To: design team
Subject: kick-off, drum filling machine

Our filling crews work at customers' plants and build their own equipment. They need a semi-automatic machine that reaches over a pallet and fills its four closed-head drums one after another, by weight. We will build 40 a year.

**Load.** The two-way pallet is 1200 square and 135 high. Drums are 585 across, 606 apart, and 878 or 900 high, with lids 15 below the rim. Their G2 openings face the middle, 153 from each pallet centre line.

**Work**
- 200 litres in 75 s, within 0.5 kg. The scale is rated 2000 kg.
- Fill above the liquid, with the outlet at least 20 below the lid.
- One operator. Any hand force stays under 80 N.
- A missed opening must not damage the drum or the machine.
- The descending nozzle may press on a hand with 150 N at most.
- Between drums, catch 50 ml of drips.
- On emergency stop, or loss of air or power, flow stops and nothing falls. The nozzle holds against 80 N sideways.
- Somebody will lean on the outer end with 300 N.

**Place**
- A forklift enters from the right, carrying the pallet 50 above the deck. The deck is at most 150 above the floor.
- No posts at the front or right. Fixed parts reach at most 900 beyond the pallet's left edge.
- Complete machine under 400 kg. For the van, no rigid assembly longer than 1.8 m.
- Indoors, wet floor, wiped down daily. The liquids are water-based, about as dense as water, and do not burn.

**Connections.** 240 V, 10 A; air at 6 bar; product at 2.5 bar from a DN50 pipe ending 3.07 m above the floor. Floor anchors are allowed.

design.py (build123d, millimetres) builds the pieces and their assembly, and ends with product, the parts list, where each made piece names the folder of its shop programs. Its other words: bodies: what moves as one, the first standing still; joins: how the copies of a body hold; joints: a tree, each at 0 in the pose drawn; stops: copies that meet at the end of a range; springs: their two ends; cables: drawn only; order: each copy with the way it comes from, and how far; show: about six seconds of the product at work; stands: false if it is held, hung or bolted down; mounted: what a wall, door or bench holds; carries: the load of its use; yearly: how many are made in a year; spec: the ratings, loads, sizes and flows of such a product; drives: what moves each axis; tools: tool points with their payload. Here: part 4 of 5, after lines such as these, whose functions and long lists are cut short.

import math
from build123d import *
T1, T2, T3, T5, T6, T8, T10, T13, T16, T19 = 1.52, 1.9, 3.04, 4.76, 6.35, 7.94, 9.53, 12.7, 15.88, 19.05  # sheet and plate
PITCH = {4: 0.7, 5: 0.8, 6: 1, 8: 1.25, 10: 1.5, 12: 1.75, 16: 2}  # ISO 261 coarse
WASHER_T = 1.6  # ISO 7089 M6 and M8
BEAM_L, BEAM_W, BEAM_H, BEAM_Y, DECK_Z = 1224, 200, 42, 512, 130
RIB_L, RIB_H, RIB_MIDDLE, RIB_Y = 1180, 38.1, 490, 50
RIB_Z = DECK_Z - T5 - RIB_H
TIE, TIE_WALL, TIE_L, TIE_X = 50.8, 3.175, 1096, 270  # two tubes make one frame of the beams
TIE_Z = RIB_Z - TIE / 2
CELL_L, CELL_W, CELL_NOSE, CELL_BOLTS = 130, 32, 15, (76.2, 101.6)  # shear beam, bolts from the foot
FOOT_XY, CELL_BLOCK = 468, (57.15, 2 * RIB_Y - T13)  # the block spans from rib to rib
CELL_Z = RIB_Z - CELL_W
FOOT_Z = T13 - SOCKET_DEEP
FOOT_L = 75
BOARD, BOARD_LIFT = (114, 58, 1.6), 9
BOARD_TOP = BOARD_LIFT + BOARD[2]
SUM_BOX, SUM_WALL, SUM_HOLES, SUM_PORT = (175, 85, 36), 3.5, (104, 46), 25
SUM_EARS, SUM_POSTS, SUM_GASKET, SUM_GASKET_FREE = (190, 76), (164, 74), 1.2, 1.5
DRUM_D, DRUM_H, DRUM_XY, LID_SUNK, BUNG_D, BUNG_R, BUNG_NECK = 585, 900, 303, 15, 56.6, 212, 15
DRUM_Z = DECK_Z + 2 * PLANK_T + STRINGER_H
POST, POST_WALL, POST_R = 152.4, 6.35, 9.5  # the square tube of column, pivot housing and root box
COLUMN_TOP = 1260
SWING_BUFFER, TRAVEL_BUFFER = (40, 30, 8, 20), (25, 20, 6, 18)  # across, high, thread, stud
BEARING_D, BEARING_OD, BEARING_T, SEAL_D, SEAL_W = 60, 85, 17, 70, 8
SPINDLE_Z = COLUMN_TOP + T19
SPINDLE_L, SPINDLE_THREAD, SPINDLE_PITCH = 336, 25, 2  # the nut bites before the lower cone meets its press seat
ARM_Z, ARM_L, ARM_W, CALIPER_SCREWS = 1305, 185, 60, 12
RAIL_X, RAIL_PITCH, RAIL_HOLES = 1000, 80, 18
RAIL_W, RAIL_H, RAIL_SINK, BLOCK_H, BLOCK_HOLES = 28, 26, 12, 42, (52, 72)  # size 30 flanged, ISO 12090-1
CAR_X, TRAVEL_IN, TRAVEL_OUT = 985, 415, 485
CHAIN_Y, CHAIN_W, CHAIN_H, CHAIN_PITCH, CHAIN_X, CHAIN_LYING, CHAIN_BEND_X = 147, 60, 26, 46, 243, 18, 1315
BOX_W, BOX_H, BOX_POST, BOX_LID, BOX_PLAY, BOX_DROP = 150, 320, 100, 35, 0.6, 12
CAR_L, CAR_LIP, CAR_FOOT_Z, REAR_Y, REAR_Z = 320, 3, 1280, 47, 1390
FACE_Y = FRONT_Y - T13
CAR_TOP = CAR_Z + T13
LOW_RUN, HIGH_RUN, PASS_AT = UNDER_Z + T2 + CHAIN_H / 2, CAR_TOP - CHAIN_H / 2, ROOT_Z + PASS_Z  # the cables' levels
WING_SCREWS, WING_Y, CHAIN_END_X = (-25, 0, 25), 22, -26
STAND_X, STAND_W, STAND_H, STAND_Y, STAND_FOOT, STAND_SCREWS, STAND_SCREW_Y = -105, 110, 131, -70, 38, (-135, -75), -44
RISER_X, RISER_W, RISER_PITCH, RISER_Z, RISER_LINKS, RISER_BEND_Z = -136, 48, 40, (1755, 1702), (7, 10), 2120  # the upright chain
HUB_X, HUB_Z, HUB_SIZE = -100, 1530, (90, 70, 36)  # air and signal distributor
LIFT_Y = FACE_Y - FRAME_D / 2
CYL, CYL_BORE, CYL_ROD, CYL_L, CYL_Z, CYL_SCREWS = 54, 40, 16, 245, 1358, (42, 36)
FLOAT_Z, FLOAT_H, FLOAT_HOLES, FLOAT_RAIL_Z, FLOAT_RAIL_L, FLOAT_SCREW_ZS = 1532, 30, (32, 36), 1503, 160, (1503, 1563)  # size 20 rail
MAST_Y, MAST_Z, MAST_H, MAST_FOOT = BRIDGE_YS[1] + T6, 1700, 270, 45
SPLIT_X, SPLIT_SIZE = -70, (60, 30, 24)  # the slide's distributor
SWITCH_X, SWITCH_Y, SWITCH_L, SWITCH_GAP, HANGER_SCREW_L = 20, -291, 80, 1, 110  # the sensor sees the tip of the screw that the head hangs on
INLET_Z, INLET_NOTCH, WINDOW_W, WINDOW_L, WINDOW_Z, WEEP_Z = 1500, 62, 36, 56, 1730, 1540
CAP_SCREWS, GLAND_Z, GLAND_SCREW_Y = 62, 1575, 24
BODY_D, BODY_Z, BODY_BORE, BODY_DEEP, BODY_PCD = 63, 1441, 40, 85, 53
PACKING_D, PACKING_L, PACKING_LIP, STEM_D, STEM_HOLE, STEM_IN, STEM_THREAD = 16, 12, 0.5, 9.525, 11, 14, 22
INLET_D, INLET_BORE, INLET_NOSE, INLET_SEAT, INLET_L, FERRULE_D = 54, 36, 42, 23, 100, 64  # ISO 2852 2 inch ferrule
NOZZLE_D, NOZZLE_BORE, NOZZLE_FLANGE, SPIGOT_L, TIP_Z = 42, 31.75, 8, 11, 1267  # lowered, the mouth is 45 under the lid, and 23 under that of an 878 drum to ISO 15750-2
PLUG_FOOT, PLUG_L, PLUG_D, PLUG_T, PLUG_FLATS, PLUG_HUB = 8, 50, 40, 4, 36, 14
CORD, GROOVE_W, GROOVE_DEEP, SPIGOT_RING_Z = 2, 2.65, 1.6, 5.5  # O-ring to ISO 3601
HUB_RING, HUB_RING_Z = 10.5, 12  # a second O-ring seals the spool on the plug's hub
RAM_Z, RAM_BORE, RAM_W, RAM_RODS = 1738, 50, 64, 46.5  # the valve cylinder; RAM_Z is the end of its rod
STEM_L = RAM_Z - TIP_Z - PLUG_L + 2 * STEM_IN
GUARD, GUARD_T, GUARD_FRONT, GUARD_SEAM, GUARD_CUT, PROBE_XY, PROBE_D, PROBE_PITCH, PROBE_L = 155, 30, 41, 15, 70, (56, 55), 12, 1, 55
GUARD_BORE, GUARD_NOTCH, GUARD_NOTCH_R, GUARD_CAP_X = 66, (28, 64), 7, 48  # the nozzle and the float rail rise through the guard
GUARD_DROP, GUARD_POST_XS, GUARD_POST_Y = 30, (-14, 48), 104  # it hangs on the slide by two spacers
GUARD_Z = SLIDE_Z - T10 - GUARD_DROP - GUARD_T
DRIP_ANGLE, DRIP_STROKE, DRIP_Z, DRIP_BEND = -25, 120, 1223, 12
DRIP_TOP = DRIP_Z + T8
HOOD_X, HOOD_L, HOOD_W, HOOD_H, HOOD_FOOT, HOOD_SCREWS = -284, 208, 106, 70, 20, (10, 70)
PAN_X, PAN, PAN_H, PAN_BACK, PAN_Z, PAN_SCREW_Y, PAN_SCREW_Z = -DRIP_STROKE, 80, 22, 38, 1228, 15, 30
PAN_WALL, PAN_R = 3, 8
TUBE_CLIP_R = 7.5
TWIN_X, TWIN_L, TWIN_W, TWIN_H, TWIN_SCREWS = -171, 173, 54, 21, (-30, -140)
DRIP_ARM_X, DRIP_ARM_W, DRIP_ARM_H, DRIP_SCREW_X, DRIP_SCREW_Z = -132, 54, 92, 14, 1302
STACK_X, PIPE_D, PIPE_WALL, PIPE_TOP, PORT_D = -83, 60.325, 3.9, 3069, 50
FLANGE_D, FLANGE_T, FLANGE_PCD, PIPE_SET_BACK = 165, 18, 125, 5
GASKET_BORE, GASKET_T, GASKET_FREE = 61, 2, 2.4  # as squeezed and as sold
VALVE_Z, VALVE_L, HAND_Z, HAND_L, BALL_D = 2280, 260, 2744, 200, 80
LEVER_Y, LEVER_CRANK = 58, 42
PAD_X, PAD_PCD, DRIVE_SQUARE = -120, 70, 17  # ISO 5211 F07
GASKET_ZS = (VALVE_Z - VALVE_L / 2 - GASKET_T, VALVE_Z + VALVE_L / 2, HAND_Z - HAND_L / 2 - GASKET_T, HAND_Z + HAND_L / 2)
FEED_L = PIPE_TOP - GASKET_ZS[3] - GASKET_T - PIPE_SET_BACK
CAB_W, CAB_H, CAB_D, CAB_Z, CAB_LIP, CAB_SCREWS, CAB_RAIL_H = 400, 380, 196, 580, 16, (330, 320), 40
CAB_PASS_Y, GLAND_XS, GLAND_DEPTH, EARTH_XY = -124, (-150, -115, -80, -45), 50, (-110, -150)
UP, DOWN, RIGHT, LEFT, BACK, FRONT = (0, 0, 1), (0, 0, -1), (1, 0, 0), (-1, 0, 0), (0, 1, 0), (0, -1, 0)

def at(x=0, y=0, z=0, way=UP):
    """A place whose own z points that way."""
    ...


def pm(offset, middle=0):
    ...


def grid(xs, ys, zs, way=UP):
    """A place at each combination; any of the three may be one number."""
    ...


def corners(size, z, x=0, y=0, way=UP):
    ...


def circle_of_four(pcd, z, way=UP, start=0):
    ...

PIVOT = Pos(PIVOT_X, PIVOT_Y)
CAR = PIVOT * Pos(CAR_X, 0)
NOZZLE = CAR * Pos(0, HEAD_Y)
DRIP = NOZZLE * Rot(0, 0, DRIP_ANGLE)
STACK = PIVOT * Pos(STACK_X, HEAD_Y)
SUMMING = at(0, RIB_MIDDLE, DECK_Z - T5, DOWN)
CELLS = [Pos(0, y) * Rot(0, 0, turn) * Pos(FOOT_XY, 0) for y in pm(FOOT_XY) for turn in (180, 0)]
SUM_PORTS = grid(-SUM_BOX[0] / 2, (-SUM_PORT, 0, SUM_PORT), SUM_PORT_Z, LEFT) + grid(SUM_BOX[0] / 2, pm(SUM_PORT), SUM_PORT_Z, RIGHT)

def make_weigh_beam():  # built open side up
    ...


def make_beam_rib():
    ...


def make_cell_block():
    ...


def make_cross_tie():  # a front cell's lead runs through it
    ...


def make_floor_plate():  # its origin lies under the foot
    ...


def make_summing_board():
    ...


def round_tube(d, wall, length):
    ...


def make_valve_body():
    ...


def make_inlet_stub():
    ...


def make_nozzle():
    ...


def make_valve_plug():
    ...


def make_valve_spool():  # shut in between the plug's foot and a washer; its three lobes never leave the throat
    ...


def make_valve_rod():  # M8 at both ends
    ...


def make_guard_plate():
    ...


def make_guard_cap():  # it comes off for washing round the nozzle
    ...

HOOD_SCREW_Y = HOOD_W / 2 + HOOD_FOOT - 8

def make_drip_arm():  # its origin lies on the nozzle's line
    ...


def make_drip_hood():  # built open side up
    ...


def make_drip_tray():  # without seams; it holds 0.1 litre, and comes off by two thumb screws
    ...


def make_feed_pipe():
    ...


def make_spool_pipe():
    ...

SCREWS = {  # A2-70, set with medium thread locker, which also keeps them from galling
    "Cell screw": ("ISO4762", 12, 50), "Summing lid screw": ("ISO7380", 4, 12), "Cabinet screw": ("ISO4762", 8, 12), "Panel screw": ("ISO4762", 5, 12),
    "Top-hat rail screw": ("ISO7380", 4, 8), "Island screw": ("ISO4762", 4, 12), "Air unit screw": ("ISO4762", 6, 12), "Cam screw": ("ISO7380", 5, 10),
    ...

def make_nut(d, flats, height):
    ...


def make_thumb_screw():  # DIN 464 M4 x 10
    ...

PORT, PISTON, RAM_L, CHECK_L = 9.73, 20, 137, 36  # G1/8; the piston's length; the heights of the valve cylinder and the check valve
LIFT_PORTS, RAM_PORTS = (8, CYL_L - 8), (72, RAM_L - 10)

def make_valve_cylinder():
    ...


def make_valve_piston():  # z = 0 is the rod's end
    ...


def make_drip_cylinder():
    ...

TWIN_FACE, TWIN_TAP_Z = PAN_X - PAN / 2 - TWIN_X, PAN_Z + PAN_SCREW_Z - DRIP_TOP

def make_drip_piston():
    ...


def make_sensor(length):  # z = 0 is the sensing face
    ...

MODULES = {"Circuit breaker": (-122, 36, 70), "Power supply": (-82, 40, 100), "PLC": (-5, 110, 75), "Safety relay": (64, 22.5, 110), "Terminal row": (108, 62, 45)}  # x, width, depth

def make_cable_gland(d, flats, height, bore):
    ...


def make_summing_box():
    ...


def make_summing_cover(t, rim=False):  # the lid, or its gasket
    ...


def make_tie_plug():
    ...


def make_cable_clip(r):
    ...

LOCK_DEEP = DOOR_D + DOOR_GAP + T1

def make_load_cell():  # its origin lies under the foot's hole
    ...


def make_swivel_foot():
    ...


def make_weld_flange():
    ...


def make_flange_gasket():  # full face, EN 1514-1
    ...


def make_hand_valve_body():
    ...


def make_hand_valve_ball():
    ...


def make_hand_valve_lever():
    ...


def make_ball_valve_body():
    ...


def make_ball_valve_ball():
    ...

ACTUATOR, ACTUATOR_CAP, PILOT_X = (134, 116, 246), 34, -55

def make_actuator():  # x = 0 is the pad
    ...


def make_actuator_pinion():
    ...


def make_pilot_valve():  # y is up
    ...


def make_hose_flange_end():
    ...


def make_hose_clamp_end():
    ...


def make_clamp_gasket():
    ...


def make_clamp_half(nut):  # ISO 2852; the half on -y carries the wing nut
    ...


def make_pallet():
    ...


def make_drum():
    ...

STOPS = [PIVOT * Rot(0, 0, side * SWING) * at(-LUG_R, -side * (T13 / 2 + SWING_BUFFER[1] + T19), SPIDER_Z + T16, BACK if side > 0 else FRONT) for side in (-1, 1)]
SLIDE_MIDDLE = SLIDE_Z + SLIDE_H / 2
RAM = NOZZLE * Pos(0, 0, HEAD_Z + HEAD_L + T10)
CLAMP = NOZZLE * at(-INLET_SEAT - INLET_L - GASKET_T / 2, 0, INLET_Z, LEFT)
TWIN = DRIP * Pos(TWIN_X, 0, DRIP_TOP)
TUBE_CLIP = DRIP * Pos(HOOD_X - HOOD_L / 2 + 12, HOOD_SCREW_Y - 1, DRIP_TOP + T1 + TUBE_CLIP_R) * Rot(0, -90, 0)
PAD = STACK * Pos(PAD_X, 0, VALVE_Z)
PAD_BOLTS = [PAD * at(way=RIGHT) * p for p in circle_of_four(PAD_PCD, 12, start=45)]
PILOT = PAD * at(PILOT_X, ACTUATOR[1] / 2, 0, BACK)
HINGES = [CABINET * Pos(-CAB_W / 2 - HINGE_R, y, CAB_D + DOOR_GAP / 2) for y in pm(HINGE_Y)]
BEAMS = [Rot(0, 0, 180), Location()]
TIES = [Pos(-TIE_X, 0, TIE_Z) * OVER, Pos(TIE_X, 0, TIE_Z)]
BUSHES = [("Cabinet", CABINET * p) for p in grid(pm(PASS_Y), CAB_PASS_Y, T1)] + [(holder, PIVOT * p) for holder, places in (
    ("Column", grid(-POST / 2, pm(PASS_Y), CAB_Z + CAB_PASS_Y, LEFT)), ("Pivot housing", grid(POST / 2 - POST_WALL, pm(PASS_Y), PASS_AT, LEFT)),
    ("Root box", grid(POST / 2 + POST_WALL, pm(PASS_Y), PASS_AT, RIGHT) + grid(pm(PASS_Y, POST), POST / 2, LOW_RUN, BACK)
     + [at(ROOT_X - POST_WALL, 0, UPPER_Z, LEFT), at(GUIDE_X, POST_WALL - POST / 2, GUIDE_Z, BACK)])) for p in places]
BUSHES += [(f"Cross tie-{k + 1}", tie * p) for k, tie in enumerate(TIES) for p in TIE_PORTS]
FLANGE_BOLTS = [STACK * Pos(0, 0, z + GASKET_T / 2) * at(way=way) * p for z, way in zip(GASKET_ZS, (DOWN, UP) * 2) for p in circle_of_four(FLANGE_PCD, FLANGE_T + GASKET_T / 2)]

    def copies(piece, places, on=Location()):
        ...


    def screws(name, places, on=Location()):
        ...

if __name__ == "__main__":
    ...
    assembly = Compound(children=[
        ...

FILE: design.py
        NOZZLE * Pos(0, 0, BODY_Z) * make_valve_body(),  # Valve body-1
        *screws("Body screw", circle_of_four(BODY_PCD, GLAND_Z + T13), NOZZLE),  # Body screw

        NOZZLE * Pos(0, 0, GLAND_Z - PACKING_L) * round_tube(PACKING_D + PACKING_LIP, (PACKING_D - STEM_D) / 2 + PACKING_LIP, PACKING_L),  # Rod packing-1
        NOZZLE * at(-INLET_SEAT, 0, INLET_Z, LEFT) * make_inlet_stub(),  # Inlet stub-1
        NOZZLE * Pos(0, 0, TIP_Z + PLUG_FOOT) * make_nozzle(),  # Nozzle-1
        NOZZLE * Pos(0, 0, BODY_Z + SPIGOT_RING_Z) * Torus((38.8 + CORD) / 2, CORD / 2),  # Nozzle O-ring-1
        NOZZLE * Pos(0, 0, GUARD_Z) * make_guard_plate(),  # Guard plate-1
        NOZZLE * Pos(0, 0, GUARD_Z) * make_guard_cap(),  # Guard cap-1
        *screws("Guard cap screw", grid(pm(GUARD_CAP_X), -GUARD_FRONT, GUARD_Z + GUARD_T / 2, FRONT), NOZZLE),  # Guard cap screw
        *copies(round_tube(16, 4.8, GUARD_DROP), grid(GUARD_POST_XS, GUARD_POST_Y, GUARD_Z + GUARD_T), NOZZLE),  # Guard spacer
        *screws("Guard screw", grid(GUARD_POST_XS, GUARD_POST_Y, GUARD_Z, DOWN), NOZZLE),  # Guard screw
        *screws("Nozzle screw", circle_of_four(BODY_PCD, BODY_Z - NOZZLE_FLANGE, DOWN, 45), NOZZLE),  # Nozzle screw
        NOZZLE * at(*PROBE_XY, GUARD_Z - 10, DOWN) * make_sensor(PROBE_L),  # Drum sensor-1
        RAM * make_valve_cylinder(),  # Valve cylinder-1
        *screws("Cap screw", corners([CAP_SCREWS] * 2, 7), RAM),  # Cap screw
        NOZZLE * Pos(0, 0, RAM_Z) * make_valve_piston(),  # Valve piston-1
        NOZZLE * Pos(0, 0, TIP_Z + PLUG_L - STEM_IN) * make_valve_rod(),  # Valve rod-1
        *copies(make_nut(8, 13, 4), [at(z=RAM_Z, way=DOWN), at(z=TIP_Z + PLUG_L + WASHER_T)], NOZZLE),  # Rod nut
        NOZZLE * Pos(0, 0, TIP_Z) * make_valve_plug(),  # Valve plug-1
        NOZZLE * Pos(0, 0, TIP_Z + HUB_RING_Z) * Torus((HUB_RING + CORD) / 2, CORD / 2),  # Plug O-ring-1
        NOZZLE * Pos(0, 0, TIP_Z) * make_valve_spool(),  # Valve spool-1
        NOZZLE * Pos(0, 0, TIP_Z + PLUG_L) * round_tube(16, 3.8, WASHER_T),  # Spool washer-1

        NOZZLE * Pos(0, 0, DRIP_Z) * make_drip_arm(),  # Drip arm-1
        *screws("Drip arm screw", grid(pm(DRIP_SCREW_X, DRIP_ARM_X), FACE_Y - T8, DRIP_SCREW_Z, FRONT), CAR),  # Drip arm screw
        TWIN * make_drip_cylinder(),  # Drip cylinder-1
        TWIN * make_drip_piston(),  # Drip piston-1
        *screws("Drip cylinder screw", grid(TWIN_SCREWS, 0, TWIN_H), TWIN),  # Drip cylinder screw
        DRIP * at(HOOD_X, 0, DRIP_TOP + HOOD_H, DOWN) * make_drip_hood(),  # Drip hood-1
        *screws("Hood screw", grid([HOOD_X + x for x in HOOD_SCREWS], HOOD_SCREW_Y, DRIP_TOP + T1), DRIP),  # Hood screw
        TUBE_CLIP * make_cable_clip(TUBE_CLIP_R),  # Tube clip-1
        DRIP * Pos(PAN_X, 0, PAN_Z) * make_drip_tray(),  # Drip tray-1
        *copies(make_thumb_screw(), grid(TWIN_FACE + PAN_WALL, pm(PAN_SCREW_Y), TWIN_TAP_Z, RIGHT), TWIN),  # Tray screw

        STACK * Pos(0, 0, PIPE_TOP - FEED_L) * make_feed_pipe(),  # Feed pipe-1
        STACK * Pos(0, 0, GASKET_ZS[1] + GASKET_T + PIPE_SET_BACK) * make_spool_pipe(),  # Spool pipe-1
        *copies(make_weld_flange(), grid(0, 0, (GASKET_ZS[1] + GASKET_T, GASKET_ZS[2] - FLANGE_T, GASKET_ZS[3] + GASKET_T)), STACK),  # Weld flange
        *copies(make_flange_gasket(), grid(0, 0, GASKET_ZS), STACK * Pos(0, 0, GASKET_T / 2)),  # Flange gasket
        *screws("Flange bolt", FLANGE_BOLTS),  # Flange bolt
        *copies(make_nut(16, 24, 14.8), [p * at(z=-2 * FLANGE_T - GASKET_T, way=DOWN) for p in FLANGE_BOLTS]),  # Flange nut
        STACK * Pos(0, 0, HAND_Z) * make_hand_valve_body(),  # Hand valve body-1
        STACK * Pos(0, 0, HAND_Z) * make_hand_valve_ball(),  # Hand valve ball-1
        STACK * Pos(0, LEVER_Y + 1, HAND_Z) * make_hand_valve_lever(),  # Hand valve lever-1
        STACK * Pos(0, 0, VALVE_Z) * make_ball_valve_body(),  # Ball valve body-1
        STACK * Pos(0, 0, VALVE_Z) * make_ball_valve_ball(),  # Ball valve ball-1
        PAD * make_actuator(),  # Actuator-1
        PAD * make_actuator_pinion(),  # Actuator pinion-1
        *screws("Actuator bolt", PAD_BOLTS),  # Actuator bolt
        PILOT * make_pilot_valve(),  # Pilot valve-1
        *screws("Pilot screw", grid(pm(16), 0, 27), PILOT),  # Pilot screw
        STACK * Pos(0, 0, GASKET_ZS[0]) * make_hose_flange_end(),  # Hose flange end-1
        CLAMP * Pos(0, 0, GASKET_T / 2) * make_hose_clamp_end(),  # Hose clamp end-1
        CLAMP * make_clamp_gasket(),  # Clamp gasket-1
        CLAMP * Rot(0, 0, -90) * make_clamp_half(True),  # Clamp front half-1
        CLAMP * Rot(0, 0, 90) * make_clamp_half(False),  # Clamp rear half-1

        *copies(make_weigh_beam(), [beam * at(0, BEAM_Y, DECK_Z, DOWN) for beam in BEAMS]),  # Weigh beam
        *copies(make_beam_rib(), [beam * p for beam in BEAMS for p in grid(0, pm(RIB_Y, RIB_MIDDLE), RIB_Z + RIB_H / 2)]),  # Beam rib
        *copies(make_cell_block(), [beam * p for beam in BEAMS for p in grid(pm(FOOT_XY - sum(CELL_BOLTS) / 2), RIB_MIDDLE, RIB_Z + RIB_H / 2)]),  # Cell block
        *copies(make_cross_tie(), TIES),  # Cross tie
        *copies(make_tie_plug(), [p for y, way in zip(pm(TIE_L / 2), (FRONT, BACK)) for p in grid(pm(TIE_X), y, TIE_Z, way)]),  # Tie plug
        *copies(make_floor_plate(), CELLS),  # Floor plate
        *copies(make_load_cell(), [p * Pos(0, 0, CELL_Z) for p in CELLS]),  # Load cell
        *screws("Cell screw", [p * at(-x, 0, CELL_Z, DOWN) for p in CELLS for x in CELL_BOLTS]),  # Cell screw
        *copies(make_swivel_foot(), CELLS, Pos(0, 0, FOOT_Z)),  # Swivel foot
        *copies(make_nut(12, 18, 6), [p * at(z=CELL_Z, way=DOWN) for p in CELLS]),  # Foot nut
        SUMMING * make_summing_box(),  # Summing box-1
        *copies(make_cable_gland(12, 15, 21, 5), SUM_PORTS, SUMMING),  # Lead gland
        *screws("Summing box screw", corners(SUM_EARS, SUM_WALL), SUMMING),  # Summing box screw
        SUMMING * Pos(0, 0, BOARD_LIFT) * make_summing_board(),  # Summing board-1
        *screws("Board screw", corners(SUM_HOLES, BOARD_TOP), SUMMING),  # Board screw
        SUMMING * Pos(0, 0, SUM_BOX[2]) * make_summing_cover(SUM_GASKET_FREE, True),  # Summing gasket-1
        SUMMING * Pos(0, 0, SUM_BOX[2] + SUM_GASKET) * make_summing_cover(SUM_WALL),  # Summing lid-1
        *screws("Summing lid screw", corners(SUM_POSTS, SUM_BOX[2] + SUM_GASKET + SUM_WALL), SUMMING),  # Summing lid screw
        Pos(0, 0, DECK_Z) * make_pallet(),  # Pallet-1
        *copies(make_drum(), [Rot(0, 0, 90 * k) * Pos(-DRUM_XY, -DRUM_XY, DRUM_Z) * Rot(0, 0, 45) for k in range(4)]),  # Drum
    ])


# ================================================================ pieces
SS304, SS316, ALU, S355 = "stainless steel 304", "stainless steel 316", "aluminium 6061-T6", "structural steel S355"
STAINLESS, ANODISED, SLATE, CREAM, BLACK = "stainless steel", "aluminium", "#707a82 paint", "#fbf1da paint", "black plastic"


def made(material, finish, *names, **more):
    return {name: {"folder": name.lower().replace(" ", "_"), "material": material, "finish": finish, **more} for name in names}


def unit(sold_as, material, finish, grams, *threads, **more):
    return {"bought": sold_as, "material": material, "finish": finish, "grams": grams, **({"threads": sum(threads, [])} if threads else {}), **more}


def point(frame, x=0, y=0, z=0):
    return [round(v, 3) for v in (frame * Pos(x, y, z)).position]


def heading(frame, way):
    return [round(v, 5) for v in ((frame * Pos(*way)).position - frame.position).normalized()]


def thread(d, length, places, pitch=None, male=False):
    return [{"male": male, "d": d, "pitch": pitch or PITCH[d], "from": point(p), "to": point(p, z=-length)} for p in places]


def hex_post(d, length, stud, grams):
    return unit(f"hexagon spacer M{d} x {length:.0f}, male and female", "brass", "nickel", grams, thread(d, stud, [at()], male=True), thread(d, min(length - 1.5, 12), [at(z=length)]))


def operator(sold_as, finish, grams):
    return unit(sold_as, "PA6", finish, grams, thread(22, 16, [at()], 1.5, True))


BEARING = "taper roller bearing 32912, 60 x 85 x 17"
LIFT_CYLINDER = "side-mount air cylinder 40 x 200, cushioned, with two reed switches 24 V, 754 N at 6 bar"
VALVE_CYLINDER = "three-position tie-rod air cylinder 50 x 7 + 15, closing spring 600 N, front flange, 570 N at 6 bar"
DRIP_CYLINDER = "twin-rod air cylinder 16 x 120, magnetic piston with reed switch, 240 N at 6 bar"
SWING_BRAKE_UNIT, TRAVEL_BRAKE_UNIT = [f"spring-applied air-released caliper brake, two opposed pistons, for a {t} track, {n} N" for t, n in ((T5, 650), (T13, 300))]
HAND_VALVE = f"flanged ball valve DN50 PN16, {HAND_L} long, 316, PTFE seats, lever"
BALL_VALVE = f"flanged ball valve DN50 PN16, {VALVE_L} long, 316, PTFE seats, antistatic, ISO 5211 F07"
ACTUATOR_UNIT = "rack and pinion air actuator, 90 degrees, spring return, 60 N m at 6 bar, F07"
HOSE = "convoluted PTFE hose with stainless braid DN50 x 2300, least bend R 150"
JUNCTION = "flanged die-cast enclosure 175 x 85 x 41, IP66, five M12 entries, with lid and gasket"
HINGE, QUARTER_TURN, FERRULE_CLAMP = "weld-on lift-off cabinet hinge 50, stainless", "quarter-turn cabinet lock, square 8, with detent", "ferrule clamp 2 inch with wing nut, ISO 2852"

PIECES = {
    **made(SS304, STAINLESS, "Base plate", "Column", "Cheek", "Column cap", "Spider", "Brake band", "Stop lug", "Cabinet rail", "Cabinet", "Cabinet door", "Pivot housing",
           "Housing lid", "Bulkhead", "Bearing cup", "Seal spacer", "Brake arm", "Root box", "Nut strip", "Lid bar", "Root lid", "Root floor", "Root plate", "Upper tube",
           "Lower tube", "Tube plug", "Tip plate", "Brake bar", "Bar hanger", "Tray bracket", "Chain tray", "Guide flange", "Guide arm", "Guide post", "Guide strap",
           "Hose keeper", "Roller axle", "Chain stand", "Handle foot", "Handle crank", "Push rod", "Handle loop", "Pillar", "Float spring",
           "Head tube", "Head cap", "Head ear", "Gland plate", "Drip arm", "Drip hood", "Stop bracket", "Runner pin", "Cabinet roof", "Cabinet floor", "Push rod cap", "Stop fin"),
    **made(SS304, STAINLESS, "Spindle", threads=thread(BEARING_D, SPINDLE_THREAD, [at(z=SPINDLE_L)], SPINDLE_PITCH, True)),
    **made(ALU, ANODISED, "Carriage top", "Carriage front", "Carriage rear", "Lift top", "Lift bottom", "Lift side", "Bush block", "Lower slide plate", "Cylinder web", "Nose web", "Bridge",
           "Chain wing", "Chain mast", "Striker", "Bush spacer", "Guard cap"),
    **made(ALU, ANODISED, "Upper slide plate", threads=thread(PROBE_D, T10, [at(SWITCH_X, SWITCH_Y - LIFT_Y, T10)], PROBE_PITCH)),
    **made(ALU, ANODISED, "Guard plate", threads=thread(PROBE_D, GUARD_T, [at(*PROBE_XY, GUARD_T)], PROBE_PITCH)),
    **made(SS316, STAINLESS, "Feed pipe", "Spool pipe"),
    **made("HDPE", "#d9d6cf plastic", "Drip tray"),
    **made("PTFE", "white plastic", "Valve spool"),
    **made(SS316, "#e2bfe8 paint", "Valve body", "Inlet stub"),  # fluoropolymer coat
    **made(SS316, "#86b286 paint", "Nozzle"),  # fluoropolymer coat, so that drops run off
    **made(SS316, STAINLESS, "Valve rod", threads=thread(8, STEM_THREAD, [at(z=STEM_L), at(way=DOWN)], male=True)),
    **made(SS316, STAINLESS, "Valve plug", threads=thread(8, STEM_IN + 2, [at(z=PLUG_L)])),
    **made("hardened shaft steel", "chrome", "Lift shaft"),
    **made(S355, SLATE, "Weigh beam", "Beam rib", "Cell block", "Cross tie"),
    **made(S355, "zinc steel", "Floor plate"),
    **made("steel DC01", CREAM, "Button box", "Button lid"),
    **made("aluminium 5052-H32", "aluminium", "Mounting panel"),
    **made("acetal (POM)", "#6e6e6e plastic", "Hose roller"),
    **made("acetal (POM)", "white plastic", "Hose runner"),
    **made("FR4", "green plastic", "Summing board"),
    **{name: {"bought": f"{kind} M{d}x{length}", "material": SS304, "finish": STAINLESS} for name, (kind, d, length) in SCREWS.items()},
    **{name: {"bought": size, "material": SS304, "finish": STAINLESS} for name, size in (
        ("Flange nut", "ISO4032 M16"), ("Piston nut", "ISO7040 M12"), ("Foot nut", "ISO4035 M12"), ("Hanger nut", "ISO4032 M8"), ("Earth nut", "ISO4032 M5"),
        ("Rod nut", "ISO4035 M8"), ("Caliper washer", "ISO7089 M6"), ("Spool washer", "ISO7089 M8"))},
    **{name: {"bought": size, "material": "stainless steel 420", "finish": STAINLESS} for name, size in (  # harder than the 304 they clinch in
        ("Earth stud", "STUD M5x12"), ("Door peg", "STUD M6x30"), ("Panel standoff", "STANDOFF M5x10"))},
    "Nozzle O-ring": {"bought": "ORING 38.8x2", "material": "rubber FKM"},
    "Plug O-ring": {"bought": f"ORING {HUB_RING}x{CORD}", "material": "rubber FKM"},
    "Sealing washer": {"bought": "NYLON M5", "material": "PA6", "finish": "white plastic"},
    "Cable gland": unit("dome-top polyamide cable gland M16x1.5 with strain relief, grips 4.5 to 8", "PA6", "grey plastic", 7, thread(16, 8, [at()], 1.5, True)),
    "Gland nut": unit("hex lock nut M16x1.5, 19 across flats, 2.8 high", "brass", "nickel", 2.6, thread(16, 2.8, [at(z=2.8)], 1.5)),
    "Lead gland": unit("dome-top polyamide cable gland M12x1.5 with strain relief, grips 3 to 6.5", "PA6", "grey plastic", 3.9, thread(12, 8, [at()], 1.5, True)),
    "Summing box": unit(JUNCTION, "aluminium", "grey paint", 370, thread(12, SUM_WALL, SUM_PORTS, 1.5), thread(4, BOARD_LIFT - 1.5, corners(SUM_HOLES, BOARD_LIFT)),
                        thread(4, 10, corners(SUM_POSTS, SUM_BOX[2]))),
    "Summing gasket": unit(JUNCTION, "rubber NBR", "black rubber", 4),
    "Summing lid": unit(JUNCTION, "aluminium", "grey paint", 140),
    "Tie plug": unit("ribbed end plug for a 2 inch square tube", "LDPE", BLACK, 14),
    "Cable bush": unit("ribbed push-in grommet for a 25 hole", "rubber EPDM", "black rubber", 1),
    "Tip grommet": unit("cable sleeve grommet 8.2 x 11.5 x 32", "rubber", "black rubber", 1.9),
    "Cable clip": unit("self-adhesive cable clamp for a 17 bundle", "PA6", "white plastic", 3),
    "Tube clip": unit("self-adhesive cable clamp for a 10 bundle", "PA6", "white plastic", 1.4),
    "Door gasket": unit("self-adhesive hollow EPDM door seal 10 x 21.5, 1500 long, 40 N a metre", "rubber EPDM", "black rubber", 145),
    "Duct gasket": unit("self-adhesive hollow EPDM seal 10 x 11, 150 long", "rubber EPDM", "black rubber", 10),
    "Button gasket": unit("self-adhesive closed-cell EPDM foam strip 8 x 5, 900 long", "foam", "black rubber", 4.5),
    "Toothed washer": unit("toothed lock washer DIN 6798 A 5.3", SS304, STAINLESS, 0.25),
    "Lid spacer": unit("spacer sleeve 5.3 x 10 x 4", SS304, STAINLESS, 1.8),
    "Guard spacer": unit("spacer sleeve 6.4 x 16 x 30", SS304, STAINLESS, 40),
    "Box post": hex_post(5, BOX_POST, 10, 44),
    "Swing buffer": unit("rubber buffer 40 x 30, one stud M8", "rubber NR", "black rubber", 62, thread(*SWING_BUFFER[2:], [at()], male=True)),
    "Travel buffer": unit("rubber buffer 25 x 20, one stud M6", "rubber NR", "white rubber", 19, thread(*TRAVEL_BUFFER[2:], [at()], male=True)),
    "Bearing outer ring": unit(BEARING, "bearing steel 100Cr6", "ground steel", 75),
    "Bearing inner ring": unit(BEARING, "bearing steel 100Cr6", "ground steel", 205),
    "Pivot seal": unit("rotary shaft seal 70 x 85 x 8, type A, nbr", "rubber", "black rubber", 19),
    "Spindle nut": unit("self-locking shaft nut KM12, M60x2", "steel", "blackened steel", 255, thread(BEARING_D, 16, [at(z=16)], SPINDLE_PITCH)),
    "Boom rail": unit("profile rail 30, 1440 long, interchangeable", "bearing steel", "ground steel", 6440),
    "Boom block": unit("profile rail ball carriage 30, flanged, with wipers, 38.7 kN", "bearing steel", "ground steel", 1090, thread(10, 16, corners(BLOCK_HOLES, BLOCK_H))),
    "Float rail": unit("stainless profile rail 20, 160 long, interchangeable", "stainless steel 420", "ground steel", 355),
    "Float block": unit("stainless profile rail ball carriage 20, standard, 14 kN", "stainless steel 420", "ground steel", 300, thread(5, 7.5, corners(FLOAT_HOLES[::-1], FLOAT_H))),
    "Ball bush": unit("self-aligning high-load linear ball bush 3/4 x 1 1/4 x 1 5/8 inch, 2090 N", "bearing steel", "ground steel", 95),
    "Swing caliper": unit(SWING_BRAKE_UNIT, "aluminium", ANODISED, 380, thread(6, 15, grid(pm(CALIPER_SCREWS), 0, 0))),
    "Swing pad": unit(SWING_BRAKE_UNIT, "rubber NBR friction lining", "black rubber", 2),
    "Travel caliper": unit(TRAVEL_BRAKE_UNIT, "aluminium", ANODISED, 470, thread(6, 15, grid(pm(CALIPER_SCREWS), 0, 0))),
    "Travel pad": unit(TRAVEL_BRAKE_UNIT, "rubber NBR friction lining", "black rubber", 2),
    "Lift cylinder": unit(LIFT_CYLINDER, "aluminium", ANODISED, 1150, thread(6, 11, grid(pm(CYL_SCREWS[0] / 2), -CYL / 2, pm(CYL_SCREWS[1] / 2, SLIDE_MIDDLE - CYL_Z), FRONT)),
                          thread(PORT, 6, grid(0, -CYL / 2, LIFT_PORTS, FRONT), 0.907)),
    "Lift piston": unit(LIFT_CYLINDER, "steel", "chrome", 480, thread(12, 28, [at(z=28)], male=True)),
    "Valve cylinder": unit(VALVE_CYLINDER, "aluminium", ANODISED, 1050, thread(PORT, 6, grid(0, RAM_W / 2, RAM_PORTS, BACK), 0.907)),
    "Valve piston": unit(VALVE_CYLINDER, SS304, "chrome", 280, thread(8, STEM_IN + 2, [at(way=DOWN)])),
    "Drip cylinder": unit(DRIP_CYLINDER, "aluminium", ANODISED, 370),
    "Drip piston": unit(DRIP_CYLINDER, "steel", "chrome", 195, thread(4, TWIN_FACE - 2, grid(TWIN_FACE, pm(PAN_SCREW_Y), TWIN_TAP_Z, RIGHT))),
    "Tray screw": unit("knurled thumb screw M4 x 10, with collar, head 16 x 9.5", "stainless steel 303", STAINLESS, 8.5, thread(4, 10, [at()], male=True)),
    "Check elbow": unit("push-in elbow G1/8 with throttle and piloted check valve, 4 mm tube and 4 mm pilot", "brass", "nickel", 30, thread(PORT, 5, [at()], 0.907, True)),
    "Breather": unit("sintered bronze breather G1/8", "brass", "brass", 10, thread(PORT, 5, [at()], 0.907, True)),
    "Air elbow": unit("push-in elbow G1/8 with quick exhaust, 4 mm tube", "brass", "nickel", 16, thread(PORT, 5, [at()], 0.907, True)),
    "Air unit": unit("filter-regulator G1/4, 10 bar, with gauge, pressure switch and soft-start dump valve 24 V DC 2 W", "aluminium", "grey plastic", 780),
    "Valve island": unit("valve island 24 V DC, 1 W a coil: two 5/3 with exhaust centre, one with a regulator and a back-pressure valve, one with a regulator and two exhaust throttles, and three 3/2, normally closed",
                         "aluminium", ANODISED, 850),
    "Pilot valve": unit("NAMUR 3/2 solenoid valve 24 V DC 3 W with plug", "aluminium", "dark grey plastic", 330),
    "Carriage distributor": unit("multi-tube coupling block, 8 x 4 mm, with sensor sockets", "PA6", "grey plastic", 220),
    "Slide distributor": unit("multi-tube coupling block, 4 x 4 mm, with sensor sockets", "PA6", "grey plastic", 40),
    "Reed switch": unit(LIFT_CYLINDER, "PA6", BLACK, 1.5),
    "Collision sensor": unit("inductive proximity sensor M12x1 x 80, PNP, 24 V DC, range 4", "brass", "nickel", 42, thread(PROBE_D, SWITCH_L - 6, [at()], PROBE_PITCH, True)),
    "Drum sensor": unit("ultrasonic sensor M12x1 x 55, PNP, 24 V DC, range 20 to 400", "brass", "nickel", 30, thread(PROBE_D, PROBE_L - 6, [at()], PROBE_PITCH, True)),
    "Sensor nut": unit("sensor nut M12x1, 17 across flats, 4 high", "brass", "nickel", 4.6, thread(PROBE_D, 4, [at(z=4)], PROBE_PITCH)),
    "Boom chain run": unit("energy chain 60 x 26, pitch 46, R 140: fixed end bracket and 38 links, 21 of which roll", "PA6", BLACK, 820),
    "Boom chain end": unit("energy chain 60 x 26, pitch 46, R 140: moving end bracket and 1 link", "PA6", BLACK, 40),
    "Lift chain fixed run": unit("energy chain 48 x 26, pitch 40, R 90: fixed end bracket and 16 links, 10 of which roll", "PA6", BLACK, 280),
    "Lift chain moving run": unit("energy chain 48 x 26, pitch 40, R 90: moving end bracket and 9 links", "PA6", BLACK, 165),
    "Start button": operator("illuminated push button head 22 mm, momentary, green", "#18d818 plastic", 18),
    "Stop button": operator("illuminated push button head 22 mm, momentary, red", "#ee1414 plastic", 18),
    "Reset button": operator("illuminated push button head 22 mm, momentary, blue", "#1414e6 plastic", 18),
    "Emergency stop": operator("emergency stop head 22 mm, 48 mm mushroom, latching, twist release", "#ee1414 plastic", 42),
    "Selector knob": operator("selector head 22 mm, black", BLACK, 22),  # brakes, up, down, tray, flow and mode
    "Contact block": unit("contact block with collar for a 22 mm head, two contacts, 24 V 2 A", "PA6", "grey plastic", 36, thread(22, 16, [at()], 1.5)),
    "Lamp contact block": unit("contact block with collar for an illuminated 22 mm head, 1 NO and 1 NC, 24 V 2 A, with LED module 24 V 15 mA", "PA6", "grey plastic", 36, thread(22, 16, [at()], 1.5)),
    "Emergency contact block": unit("contact block with collar for a 22 mm emergency stop, 2 NC with positive opening, IEC 60947-5-5, 24 V 2 A", "PA6", "grey plastic", 36, thread(22, 16, [at()], 1.5)),
    "Isolator knob": operator("main switch knob 22 mm, lockable", "#ee1414 plastic", 22),
    "Isolator switch": unit("main switch, 2-pole, 240 V 16 A, door mounting, shrouded terminals", "PA6", "grey plastic", 60, thread(22, 16, [at()], 1.5)),
    "Top-hat rail": unit("top-hat rail TH35-7.5 x 310, EN 60715", "steel", "zinc steel", 115),
    "Circuit breaker": unit("miniature circuit breaker (resettable fuse) 2-pole C10, 240 V 10 A", "PA6", "white plastic", 220),
    "Power supply": unit("enclosed rail power supply 240 V to 24 V DC, 60 W, 2.5 A", "PC", "grey plastic", 330),
    "PLC": unit("compact PLC 24 V DC 8 W, 24 inputs, 16 transistor outputs 0.5 A", "PC", "dark grey plastic", 520),
    "Safety relay": unit("two-channel safety relay 24 V DC 2 W, 3 contacts 6 A, manual reset", "PC", "yellow plastic", 200),
    "Terminal row": unit("row of 12 rail terminals 2.5 mm2, 24 A", "PA6", "grey plastic", 160),
    "Weighing terminal": unit("panel weighing terminal 24 V DC 6 W, two set-points, RS-485, 10 V excitation", "PC", "dark grey plastic", 600),
    "Hinge pin leaf": unit(HINGE, SS304, STAINLESS, 29),
    "Hinge door leaf": unit(HINGE, SS304, STAINLESS, 23),
    "Lock housing": unit(QUARTER_TURN, "zinc", "chrome", 45, thread(22, 14, [at()], 1.5, True)),
    "Lock insert": unit(QUARTER_TURN, "zinc", "chrome", 18, thread(5, 13, [at(z=-LOCK_DEEP - 2.8, way=DOWN)])),
    "Lock cam": unit("ramped cam 32 for a quarter-turn lock", "steel", "zinc steel", 19),
    "Lock nut": unit("panel nut M22x1.5, 26 across flats, 4 high", "steel", "zinc steel", 6, thread(22, 4, [at(z=4)], 1.5)),
    "Load cell": unit("shear-beam load cell 1000 kg, 350 ohm, 2 mV/V, 130 x 32 x 32, with lead", "stainless steel", STAINLESS, 880, thread(12, CELL_W, [at(z=CELL_W)])),
    "Swivel foot": unit("load cell swivel foot M12, base 56, 1000 kg", "stainless steel", STAINLESS, 290, thread(12, FOOT_L - 24, [at(z=FOOT_L)], male=True)),
    "Weld flange": unit("plate flange EN 1092-1 type 01, DN50 PN16", SS316, STAINLESS, 2500),
    "Hand valve body": unit(HAND_VALVE, SS316, STAINLESS, 9000),
    "Hand valve ball": unit(HAND_VALVE, SS316, STAINLESS, 1150),
    "Hand valve lever": unit(HAND_VALVE, "steel", "#ee1414 plastic", 350),
    "Ball valve body": unit(BALL_VALVE, SS316, STAINLESS, 14000),
    "Ball valve ball": unit(BALL_VALVE, SS316, STAINLESS, 1200),
    "Actuator": unit(ACTUATOR_UNIT, "aluminium", "#9c9cf5 paint", 6500, thread(8, 16, [at(way=RIGHT) * p for p in circle_of_four(PAD_PCD, 0, start=45)]),
                     thread(5, 10, grid(pm(16, PILOT_X), ACTUATOR[1] / 2, 0, BACK))),
    "Actuator pinion": unit(ACTUATOR_UNIT, "steel", "nickel", 1000),
    "Hose flange end": unit(f"crimped end of a {HOSE}, flange PN16", SS316, STAINLESS, 4000),
    "Hose clamp end": unit(f"crimped end of a {HOSE}, 2 inch ferrule", SS316, STAINLESS, 800),
    "Rod packing": unit("chevron rod packing 3/8 x 16 x 12, FKM", "rubber FKM", "black rubber", 3.2),
    "Clamp gasket": unit("ferrule gasket 2 inch, ISO 2852, FKM", "rubber FKM", "black rubber", 8),
    "Flange gasket": unit("full-face flange gasket EN 1514-1, DN50 PN16, FKM 2.4", "rubber FKM", "black rubber", 76),
    "Clamp front half": unit(FERRULE_CLAMP, SS304, STAINLESS, 220),
    "Clamp rear half": unit(FERRULE_CLAMP, SS304, STAINLESS, 160),
    "Pallet": unit("two-way stringer pallet 1200 x 1200", "pine", "pine", 22000, prop=True),
    "Drum": unit("closed-head steel drum 216 litres", "steel", "#00a2ff paint", 18000, prop=True),
}


# ================================================================ order of assembly
def run_of(name, last, first=1):
    return [f"{name}-{k}" for k in range(first, last + 1)]


def named(items):
    """A piece's name stands for its only copy, and (name, last, first) for a run of copies."""
    return [copy for item in items for copy in (run_of(*item) if isinstance(item, tuple) else [item + "-1" if item in PIECES else item])]


def first(*items):
    return {"put": named(items)}


def put(way, travel, *items):
    return {"put": named(items), "from": list(way), "travel": travel}


def lead(path, *items):
    return {"put": named(items), "path": path}


def bench(name, way, travel, *steps):
    """Built aside, then brought in as one."""
    return [{"group": name, "steps": list(steps)}, put(way, travel, "@" + name)]


def beam_steps(k):
    two = (2 * k, 2 * k - 1)
    return [first(f"Weigh beam-{k}"), put(DOWN, 80, ("Cell block", *two)), put(DOWN, 80, ("Beam rib", *two))]


def flange_steps(k, way):
    """The four bolts of the k-th joint from below; their nuts lie on the valve's side."""
    outward = {n + 1: FLANGE_BOLTS[n].position - STACK.position for n in range(4 * k - 4, 4 * k)}
    return [lead([[0, 0, rise * way[2]], [round(v.X), round(v.Y), 0]], f"{name}-{n}") for name, rise in (("Flange bolt", 58), ("Flange nut", -20)) for n, v in outward.items()]


OUT_OF = {"Cabinet": [-220, 0, 0], "Column": [-30, 0, 0], "Pivot housing": [0, 0, 100], "Root box": [-30, 0, 350], "Cross tie-1": [0, 0, -50], "Cross tie-2": [0, 0, -50]}


def bush_steps(*holders):
    return [lead([[12 * v for v in heading(place, UP)], OUT_OF[holder]], f"Cable bush-{k + 1}") for k, (holder, place) in enumerate(BUSHES) if holder in holders]


TOWARD_NOZZLE = heading(DRIP, RIGHT)
ORDER = [
    # column
    first("Base plate"), put(UP, 50, "Column"), put(FRONT, 100, "Cheek-1"), put(BACK, 100, "Cheek-2"), put(LEFT, 50, ("Cabinet rail", 2)),
    *bench("cap and spindle", UP, 50, first("Column cap"), put(UP, 50, "Spindle")),
    put(LEFT, 150, "Spider"), put(UP, 50, ("Stop lug", 2)), put(LEFT, 300, "Brake band"),
    *[put(heading(p, UP), 25, f"Swing buffer-{k + 1}") for k, p in enumerate(STOPS)],
    # pivot: the lower cone and its seal go into the cup on the bench, as in a wheel hub; the nut draws the cone home while the root is turned
    *bench("root", UP, 400,
           first("Pivot housing"), put(DOWN, 50, "Bulkhead-1"), put(UP, 160, "Bulkhead-2"), put(LEFT, 50, "Brake arm"), put(DOWN, 30, "Stop fin"), put(RIGHT, 50, "Root box"),
           put(UP, 400, ("Nut strip", 2)), put(UP, 50, "Lid bar"), put(DOWN, 50, "Root floor"),
           put(DOWN, 60, "Bearing cup-1"), put(DOWN, 40, ("Cup screw", 4)), put(DOWN, 60, "Bearing outer ring-1"), put(DOWN, 60, "Bearing inner ring-1"), put(DOWN, 60, "Pivot seal-1"),
           put(UP, 180, "Bearing cup-2"), put(UP, 180, ("Cup screw", 8, 5)), put(UP, 180, "Bearing outer ring-2"),
           put(DOWN, 60, "Swing caliper", ("Swing pad", 2)), put(UP, 20, ("Caliper washer", 2)), put(UP, 40, ("Swing caliper screw", 2))),
    put(UP, 180, "Bearing inner ring-2"), put(UP, 180, "Seal spacer"), put(UP, 180, "Pivot seal-2"), put(UP, 180, "Spindle nut"), *bush_steps("Column", "Pivot housing", "Root box"),
    # boom
    *bench("boom", RIGHT, 100,
           first("Root plate"), put(RIGHT, 50, "Upper tube", "Lower tube"), put(RIGHT, 30, ("Tube plug", 2)), put(DOWN, 80, ("Tray bracket", 3)), put(UP, 400, "Chain tray"),
           put(UP, 100, "Boom rail-1"), put(UP, 40, ("Rail screw", RAIL_HOLES)), put(FRONT, 100, "Boom rail-2"), put(FRONT, 40, ("Rail screw", 2 * RAIL_HOLES, RAIL_HOLES + 1))),
    put(RIGHT, 50, ("Root screw", 6)),
    # carriage and lift, slid on from the tip. The rails' screws are tightened as it is run along, and the piston's nut with the slide at the top
    *bench("carriage", RIGHT, 950,
           first("Carriage front"), put(BACK, 50, ("Boom block", 4, 3)), put(FRONT, 40, ("Block screw", 16, 9)),
           put(BACK, 100, "Travel caliper", ("Travel pad", 2)), put(FRONT, 40, ("Travel caliper screw", 2)), put(BACK, 50, "Striker"), put(FRONT, 40, ("Striker screw", 2)),
           put(FRONT, 50, "Lift bottom"), put(BACK, 100, ("Frame screw", 2)), put(FRONT, 100, ("Lift side", 2)), put(BACK, 100, ("Side screw", 6)),
           put(UP, 400, ("Lift shaft", 2)), put(DOWN, 50, ("Shaft screw", 2)),
           *bench("slide", UP, 320,
                  first("Upper slide plate"), put(UP, 30, ("Pillar", 3)), put(DOWN, 40, ("Pillar screw", 3)), put(UP, 200, "Collision sensor"), put(UP, 200, "Sensor nut-1"),
                  put(DOWN, 30, ("Bush block", 2)), put(DOWN, 100, "Ball bush-2", "Ball bush-4"), put(DOWN, 100, ("Bush spacer", 2)), put(DOWN, 100, "Ball bush-1", "Ball bush-3"),
                  put(DOWN, 100, "Cylinder web"), put(UP, 200, ("Slide screw", 6)),
                  put(DOWN, 250, "Lift cylinder", "Lift piston", ("Reed switch", 2)), put(FRONT, 40, ("Cylinder screw", 4)),
                  *bench("nose", DOWN, 250, first("Nose web"), put(FRONT, 30, "Float block"), put(BACK, 30, ("Float block screw", 4))),
                  put(UP, 200, ("Slide screw", 8, 7)), put(DOWN, 150, "Lower slide plate"), put(DOWN, 150, ("Slide screw", 16, 9)),
                  put(FRONT, 30, "Check elbow", "Breather")),
           put(UP, 120, "Lift top"), put(BACK, 100, ("Frame screw", 4, 3)), put(UP, 120, ("Shaft screw", 4, 3)), put(UP, 120, "Piston nut"),
           put(UP, 100, "Carriage top"), put(UP, 100, *run_of("Carriage screw", 8)[::2]), put(BACK, 130, ("Boom block", 2)), put(UP, 100, ("Block screw", 8)),
           put(BACK, 50, "Carriage rear"), put(UP, 100, *run_of("Carriage screw", 8)[1::2])),
    put(FRONT, 60, ("Stop bracket", 2)), put(FRONT, 60, ("Stop screw", 4)), put(RIGHT, 25, "Travel buffer-1"), put(LEFT, 25, "Travel buffer-2"),
    put(DOWN, 100, ("Bar hanger", 2)), put(BACK, 250, "Brake bar"), put(DOWN, 100, ("Bar screw", 4)),
    put(RIGHT, 50, "Tip plate"), put(RIGHT, 40, ("Tip screw", 4)),
    # head
    put(UP, 200, "Float spring"),
    *bench("head", UP, 500,
           first("Head tube"), put(UP, 30, "Head cap"), put(BACK, 30, "Head ear"),
           put(UP, 60, "Valve cylinder", "Valve piston"), put(UP, 160, ("Cap screw", 4)), put(BACK, 100, ("Air elbow", 2)),
           *bench("valve body", DOWN, 150,
                  first("Valve body"), put(LEFT, 30, "Inlet stub"), put(UP, 30, "Rod packing"), put(UP, 30, "Gland plate"), put(UP, 40, ("Body screw", 4))),
           put(LEFT, 100, ("Gland screw", 2)), put(RIGHT, 30, ("Gland screw", 4, 3)), put(BACK, 80, "Float rail"), put(BACK, 80, ("Float rail screw", 2))),
    put(UP, 250, "Bridge"), put(UP, 250, ("Bridge screw", 3)), put(BACK, 40, "Hanger nut"), put(UP, 350, "Hanger screw"),
    *bench("nozzle", DOWN, 50, first("Nozzle"), put(UP, 20, "Nozzle O-ring")), put(DOWN, 200, ("Nozzle screw", 4)), put(RIGHT, 60, "Rod nut-1"),
    *bench("plug", DOWN, 500,  # locked on its rod on the bench, then pushed up through the nozzle
           first("Valve plug"), put(UP, 50, "Plug O-ring"), put(UP, 60, "Valve spool"), put(UP, 20, "Spool washer"), *bench("rod", UP, 30, first("Valve rod"), put(DOWN, 30, "Rod nut-2"))),

    *bench("guard", DOWN, 220, first("Guard plate"), put(DOWN, 60, "Drum sensor"), put(UP, 20, "Sensor nut-2"), put(UP, 20, ("Guard spacer", 2))),
    put(DOWN, 200, ("Guard screw", 2)), put(DOWN, 220, "Guard cap"), put(FRONT, 80, ("Guard cap screw", 2)),
    # drip catcher
    *bench("drip catcher", DOWN, 100,
           first("Drip arm"), put(UP, 100, "Drip cylinder", "Drip piston"), put(UP, 100, ("Drip cylinder screw", 2)), put(TOWARD_NOZZLE, 100, "Drip tray"),
           put(TOWARD_NOZZLE, 100, ("Tray screw", 2)), put(UP, 100, "Drip hood"), put(UP, 100, ("Hood screw", 2), "Tube clip")),
    put(FRONT, 30, ("Drip arm screw", 2)),
    # chains and handle
    put(UP, 400, "Boom chain run"), put(UP, 400, ("Chain screw", 2)),
    *bench("chain wing", UP, 100, first("Chain wing"), put(DOWN, 30, "Boom chain end"), put(DOWN, 40, ("Chain screw", 4, 3))),
    *bench("chain stand", UP, 300, first("Chain stand"), put(FRONT, 30, "Lift chain fixed run"), put(FRONT, 40, ("Chain screw", 6, 5))),
    put(UP, 400, ("Bracket screw", 5)),
    *bench("chain mast", BACK, 40, first("Chain mast"), put(BACK, 30, "Lift chain moving run", "Slide distributor"), put(BACK, 40, ("Chain screw", 8, 7), ("Distributor screw", 4, 3))),
    put(BACK, 30, ("Mast screw", 2)), put(BACK, 150, "Carriage distributor"), put(BACK, 150, ("Distributor screw", 2)),
    *bench("handle", BACK, 200, first("Handle foot"), put(BACK, 30, "Handle crank"), put(RIGHT, 40, "Push rod"), put(RIGHT, 30, "Push rod cap"), put(RIGHT, 30, "Handle loop")),
    put(BACK, 300, ("Handle screw", 4)),
    # button box
    put(RIGHT, 150, "Button box"), put(RIGHT, 150, ("Box post", 4)), put(RIGHT, 150, "Tip grommet"),
    *bench("button lid", RIGHT, 100, first("Button lid"), put(RIGHT, 30, "Start button", "Stop button", "Reset button", "Emergency stop", ("Selector knob", 6)),
           put(LEFT, 60, ("Contact block", 6), ("Lamp contact block", 3), "Emergency contact block"), put(LEFT, 60, "Button gasket")),
    put(RIGHT, 50, ("Sealing washer", 4)), put(RIGHT, 50, ("Button lid screw", 4)),
    # hose guide
    *bench("hose guide", FRONT, 50, first("Guide flange"), put(FRONT, 30, "Guide arm"), put(FRONT, 30, "Guide post"), put(DOWN, 30, "Guide strap-1"), put(UP, 30, "Guide strap-2"),
           put(FRONT, 30, ("Runner pin", 2))),
    put(FRONT, 30, ("Guide screw", 4)),
    *bench("roller", FRONT, 150, first("Roller axle"), put(UP, 160, "Hose roller")), put(DOWN, 40, "Axle screw-1"), put(UP, 40, "Axle screw-2"), put(FRONT, 80, ("Hose runner", 2)),
    # cabinet
    *bench("cabinet", LEFT, 100, first("Cabinet"), put(RIGHT, 30, ("Panel standoff", 4), "Earth stud-1"), put(UP, 30, "Cabinet roof"), put(DOWN, 30, "Cabinet floor"),
           put(BACK, 30, ("Hinge pin leaf", 2)), put(LEFT, 220, "Toothed washer-1"), put(LEFT, 220, "Earth nut-1"),
           put(DOWN, 30, ("Cable gland", 4)), put(UP, 20, ("Gland nut", 4)), put(FRONT, 60, "Cable clip"), *bush_steps("Cabinet"), put(RIGHT, 30, "Duct gasket")),
    put(LEFT, 220, ("Cabinet screw", 4)),
    *bench("panel", LEFT, 220, first("Mounting panel"), put(LEFT, 30, "Top-hat rail", "Valve island"), put(LEFT, 70, ("Top-hat rail screw", 2), ("Island screw", 2)), put(LEFT, 70, *MODULES)),
    put(LEFT, 220, ("Panel screw", 4)),
    {"group": "door", "steps": [first("Cabinet door"), put(BACK, 30, ("Hinge door leaf", 2)), put(LEFT, 40, "Lock housing", "Lock insert"), put(RIGHT, 40, "Lock nut"),
                                put(RIGHT, 30, "Lock cam"), put(RIGHT, 30, "Cam screw"), put(LEFT, 80, "Weighing terminal", "Isolator knob"), put(RIGHT, 80, "Isolator switch"),
                                put(LEFT, 40, "Earth stud-2", ("Door peg", 2)), put(RIGHT, 30, "Toothed washer-2"), put(RIGHT, 30, "Earth nut-2"), put(RIGHT, 80, "Door gasket")]},
    {"put": ["@door"], "turn": {"at": point(HINGES[0]), "axis": [0, 0, -1], "angle": 90}, "from": list(UP), "travel": 30},
    put(BACK, 100, "Air unit"), put(BACK, 100, ("Air unit screw", 2)),
    put(UP, 50, "Housing lid"), put(DOWN, 30, ("Lid spacer", 2)), put(LEFT, 30, ("Housing lid screw", 2)), put(UP, 50, "Root lid"), put(UP, 50, ("Root lid screw", 2)),
    # valves and hose
    *bench("valve stack", FRONT, 300,
           first("Hand valve body", "Hand valve ball", "Hand valve lever"), put(UP, 30, "Flange gasket-4"),
           *bench("feed pipe", UP, 30, first("Feed pipe"), put(DOWN, 30, "Weld flange-3")), *flange_steps(4, UP), put(DOWN, 30, "Flange gasket-3"),
           *bench("spool", DOWN, 30, first("Spool pipe"), put(DOWN, 30, "Weld flange-1"), put(UP, 30, "Weld flange-2")), *flange_steps(3, DOWN), put(DOWN, 30, "Flange gasket-2"),
           put(DOWN, 30, "Ball valve body", "Ball valve ball"), *flange_steps(2, UP), put(DOWN, 30, "Flange gasket-1"), put(DOWN, 30, "Hose flange end"), *flange_steps(1, DOWN),
           put(LEFT, 50, "Actuator", "Actuator pinion"),
           *[lead([[26, 0, 0], [0, 2 * point(p)[1] - 2 * point(PAD)[1], 2 * point(p)[2] - 2 * VALVE_Z]], f"Actuator bolt-{k + 1}") for k, p in enumerate(PAD_BOLTS)],
           put(BACK, 80, "Pilot valve"), put(BACK, 100, ("Pilot screw", 2))),
    put(LEFT, 30, "Clamp gasket"), put(LEFT, 30, "Hose clamp end"), put(BACK, 50, "Clamp rear half"), put(FRONT, 60, "Clamp front half"),
    put(FRONT, 50, "Hose keeper"), put(FRONT, 50, ("Keeper screw", 2)),
    # scale and load
    put(UP, 30, ("Floor plate", 4)),
    *bench("scale", UP, 100,
           first("Cross tie-1"), *bench("front beam", UP, 60, *beam_steps(1)), *bench("rear beam", UP, 60, *beam_steps(2)), put(DOWN, 60, "Cross tie-2"),
           put(FRONT, 30, ("Tie plug", 2)), put(BACK, 30, ("Tie plug", 4, 3)), *bush_steps("Cross tie-1", "Cross tie-2"), put(DOWN, 80, ("Load cell", 4)), put(DOWN, 80, ("Cell screw", 8)),
           *[step for n in range(1, 5) for step in bench(f"foot {n}", DOWN, 80, first(f"Swivel foot-{n}"), put(UP, 40, f"Foot nut-{n}"))],
           *bench("summing box", DOWN, 120, first("Summing box"), put(LEFT, 20, ("Lead gland", 3)), put(RIGHT, 20, ("Lead gland", 5, 4))), put(DOWN, 120, ("Summing box screw", 4)),
           put(DOWN, 120, "Summing board"), put(DOWN, 120, ("Board screw", 4)), put(DOWN, 120, "Summing gasket"), put(DOWN, 120, "Summing lid"), put(DOWN, 120, ("Summing lid screw", 4))),
    put(RIGHT, 1500, "Pallet"), put(FRONT, 700, ("Drum", 2)), put(BACK, 800, ("Drum", 4, 3)),
]


def copies_in(steps):
    return [copy for step in steps for copy in (copies_in(step["steps"]) if "group" in step else step["put"]) if copy[0] != "@"]


def every(*names):
    return [copy for copy in copies_in(ORDER) if copy in names or copy.rpartition("-")[0] in names]


def joined(how, holder, *names):
    return [[copy, *named([holder]), how] for copy in every(*names)]


# ================================================================ cables, tubes and the hose
def cable(d, finish, *legs):
    """Each leg is a body, the frame that its points are given in, and points (x, y, z, way)."""
    return {"d": d, "finish": finish, "through": [[body, point(frame, x, y, z), heading(frame, way)] for body, frame, *points in legs for x, y, z, way in points]}


RISER_YS = (STAND_Y - CHAIN_H / 2, MAST_Y + CHAIN_H / 2)
RISER_TOPS = [z + n * RISER_PITCH for z, n in zip(RISER_Z, RISER_LINKS)]
TUBING, SHEATH = "#2a2a2a plastic", "black rubber"


def up_the_column(y, dz, x_in_spindle, y_in_spindle):
    """From the cabinet's back through the spindle into the root box."""
    low = CAB_Z + CAB_PASS_Y + dz
    return [("frame", PIVOT, (-POST / 2 - T10, y, low, RIGHT), (-POST / 2 + 10, y, low, RIGHT), (x_in_spindle, y, low + 65, UP), (x_in_spindle, y_in_spindle, COLUMN_TOP - 30, UP),
             (x_in_spindle, y_in_spindle, COLUMN_TOP, UP)),
            ("boom", PIVOT, (x_in_spindle, y_in_spindle, SPINDLE_Z + SPINDLE_L - 13, UP), (POST / 2 - 16, y, PASS_AT + dz, RIGHT), (POST / 2 + 8, y, PASS_AT + dz, RIGHT))]


def boom_bend(y):
    """The links of the long chain that roll."""
    radius = (HIGH_RUN - LOW_RUN) / 2
    return [("boom", PIVOT, (CHAIN_X + CHAIN_LYING * CHAIN_PITCH, CHAIN_Y + y, LOW_RUN, RIGHT)),
            ("carriage", PIVOT, (CHAIN_BEND_X, CHAIN_Y + y, LOW_RUN, RIGHT), (CHAIN_BEND_X + radius, CHAIN_Y + y, LOW_RUN + radius, UP), (CHAIN_BEND_X, CHAIN_Y + y, HIGH_RUN, LEFT),
             (CAR_X + CHAIN_END_X + 2 * CHAIN_PITCH, CHAIN_Y + y, HIGH_RUN, LEFT))]


def along_the_boom(x, y_inside, y):
    """From the root box through the long chain down to the carriage's distributor."""
    return [("boom", PIVOT, (x, y_inside, PASS_AT - 70, DOWN), (x, 0, LOW_RUN + 60, DOWN), (x, POST / 2 - 14, LOW_RUN, BACK), (x, POST / 2 + 2, LOW_RUN, BACK), (CHAIN_X - 15, CHAIN_Y + y, LOW_RUN, RIGHT)),
            *boom_bend(y),
            ("carriage", CAR, (CHAIN_END_X - 5, CHAIN_Y + y, HIGH_RUN, LEFT), (HUB_X - 2 * y, CHAIN_Y + y, HIGH_RUN - 65, DOWN), (HUB_X - 2 * y, REAR_Y + T13 + HUB_SIZE[2], HUB_Z, FRONT))]


def riser_bend(x):
    """The links of the upright chain that roll."""
    radius = (RISER_YS[0] - RISER_YS[1]) / 2
    return [("carriage", CAR, (RISER_X + x, RISER_YS[0], RISER_TOPS[0], UP), (RISER_X + x, RISER_YS[0], RISER_BEND_Z, UP), (RISER_X + x, sum(RISER_YS) / 2, RISER_BEND_Z + radius, FRONT)),
            ("slide", CAR, (RISER_X + x, RISER_YS[1], RISER_TOPS[1], DOWN))]


def to_the_slide(x):
    """From the carriage's distributor round the end of the top plate and through the upright chain."""
    side = -CAR_L / 2 - 16 + x
    return [("carriage", CAR, (HUB_X - HUB_SIZE[0] / 2 + 12, REAR_Y + 30, HUB_Z + 18 + x, LEFT), (side, REAR_Y + 20, HUB_Z + 70, UP), (side, -30, CAR_TOP, (0, -1, 0.4)),
             (side, RISER_YS[0] + 4, CAR_TOP + 35, (0, -0.5, 1)), (RISER_X + x, RISER_YS[0], RISER_Z[0], UP)), *riser_bend(x),
            ("slide", CAR, (RISER_X + x, RISER_YS[1], MAST_Z, DOWN), ((RISER_X + SPLIT_X) / 2, RISER_YS[1], MAST_Z - 33 + x, RIGHT), (SPLIT_X - x, RISER_YS[1], MAST_Z + 6, UP))]


def from_the_slide(x):
    return (SPLIT_X + x, MAST_Y + SPLIT_SIZE[2], MAST_Z + MAST_FOOT / 2, BACK)
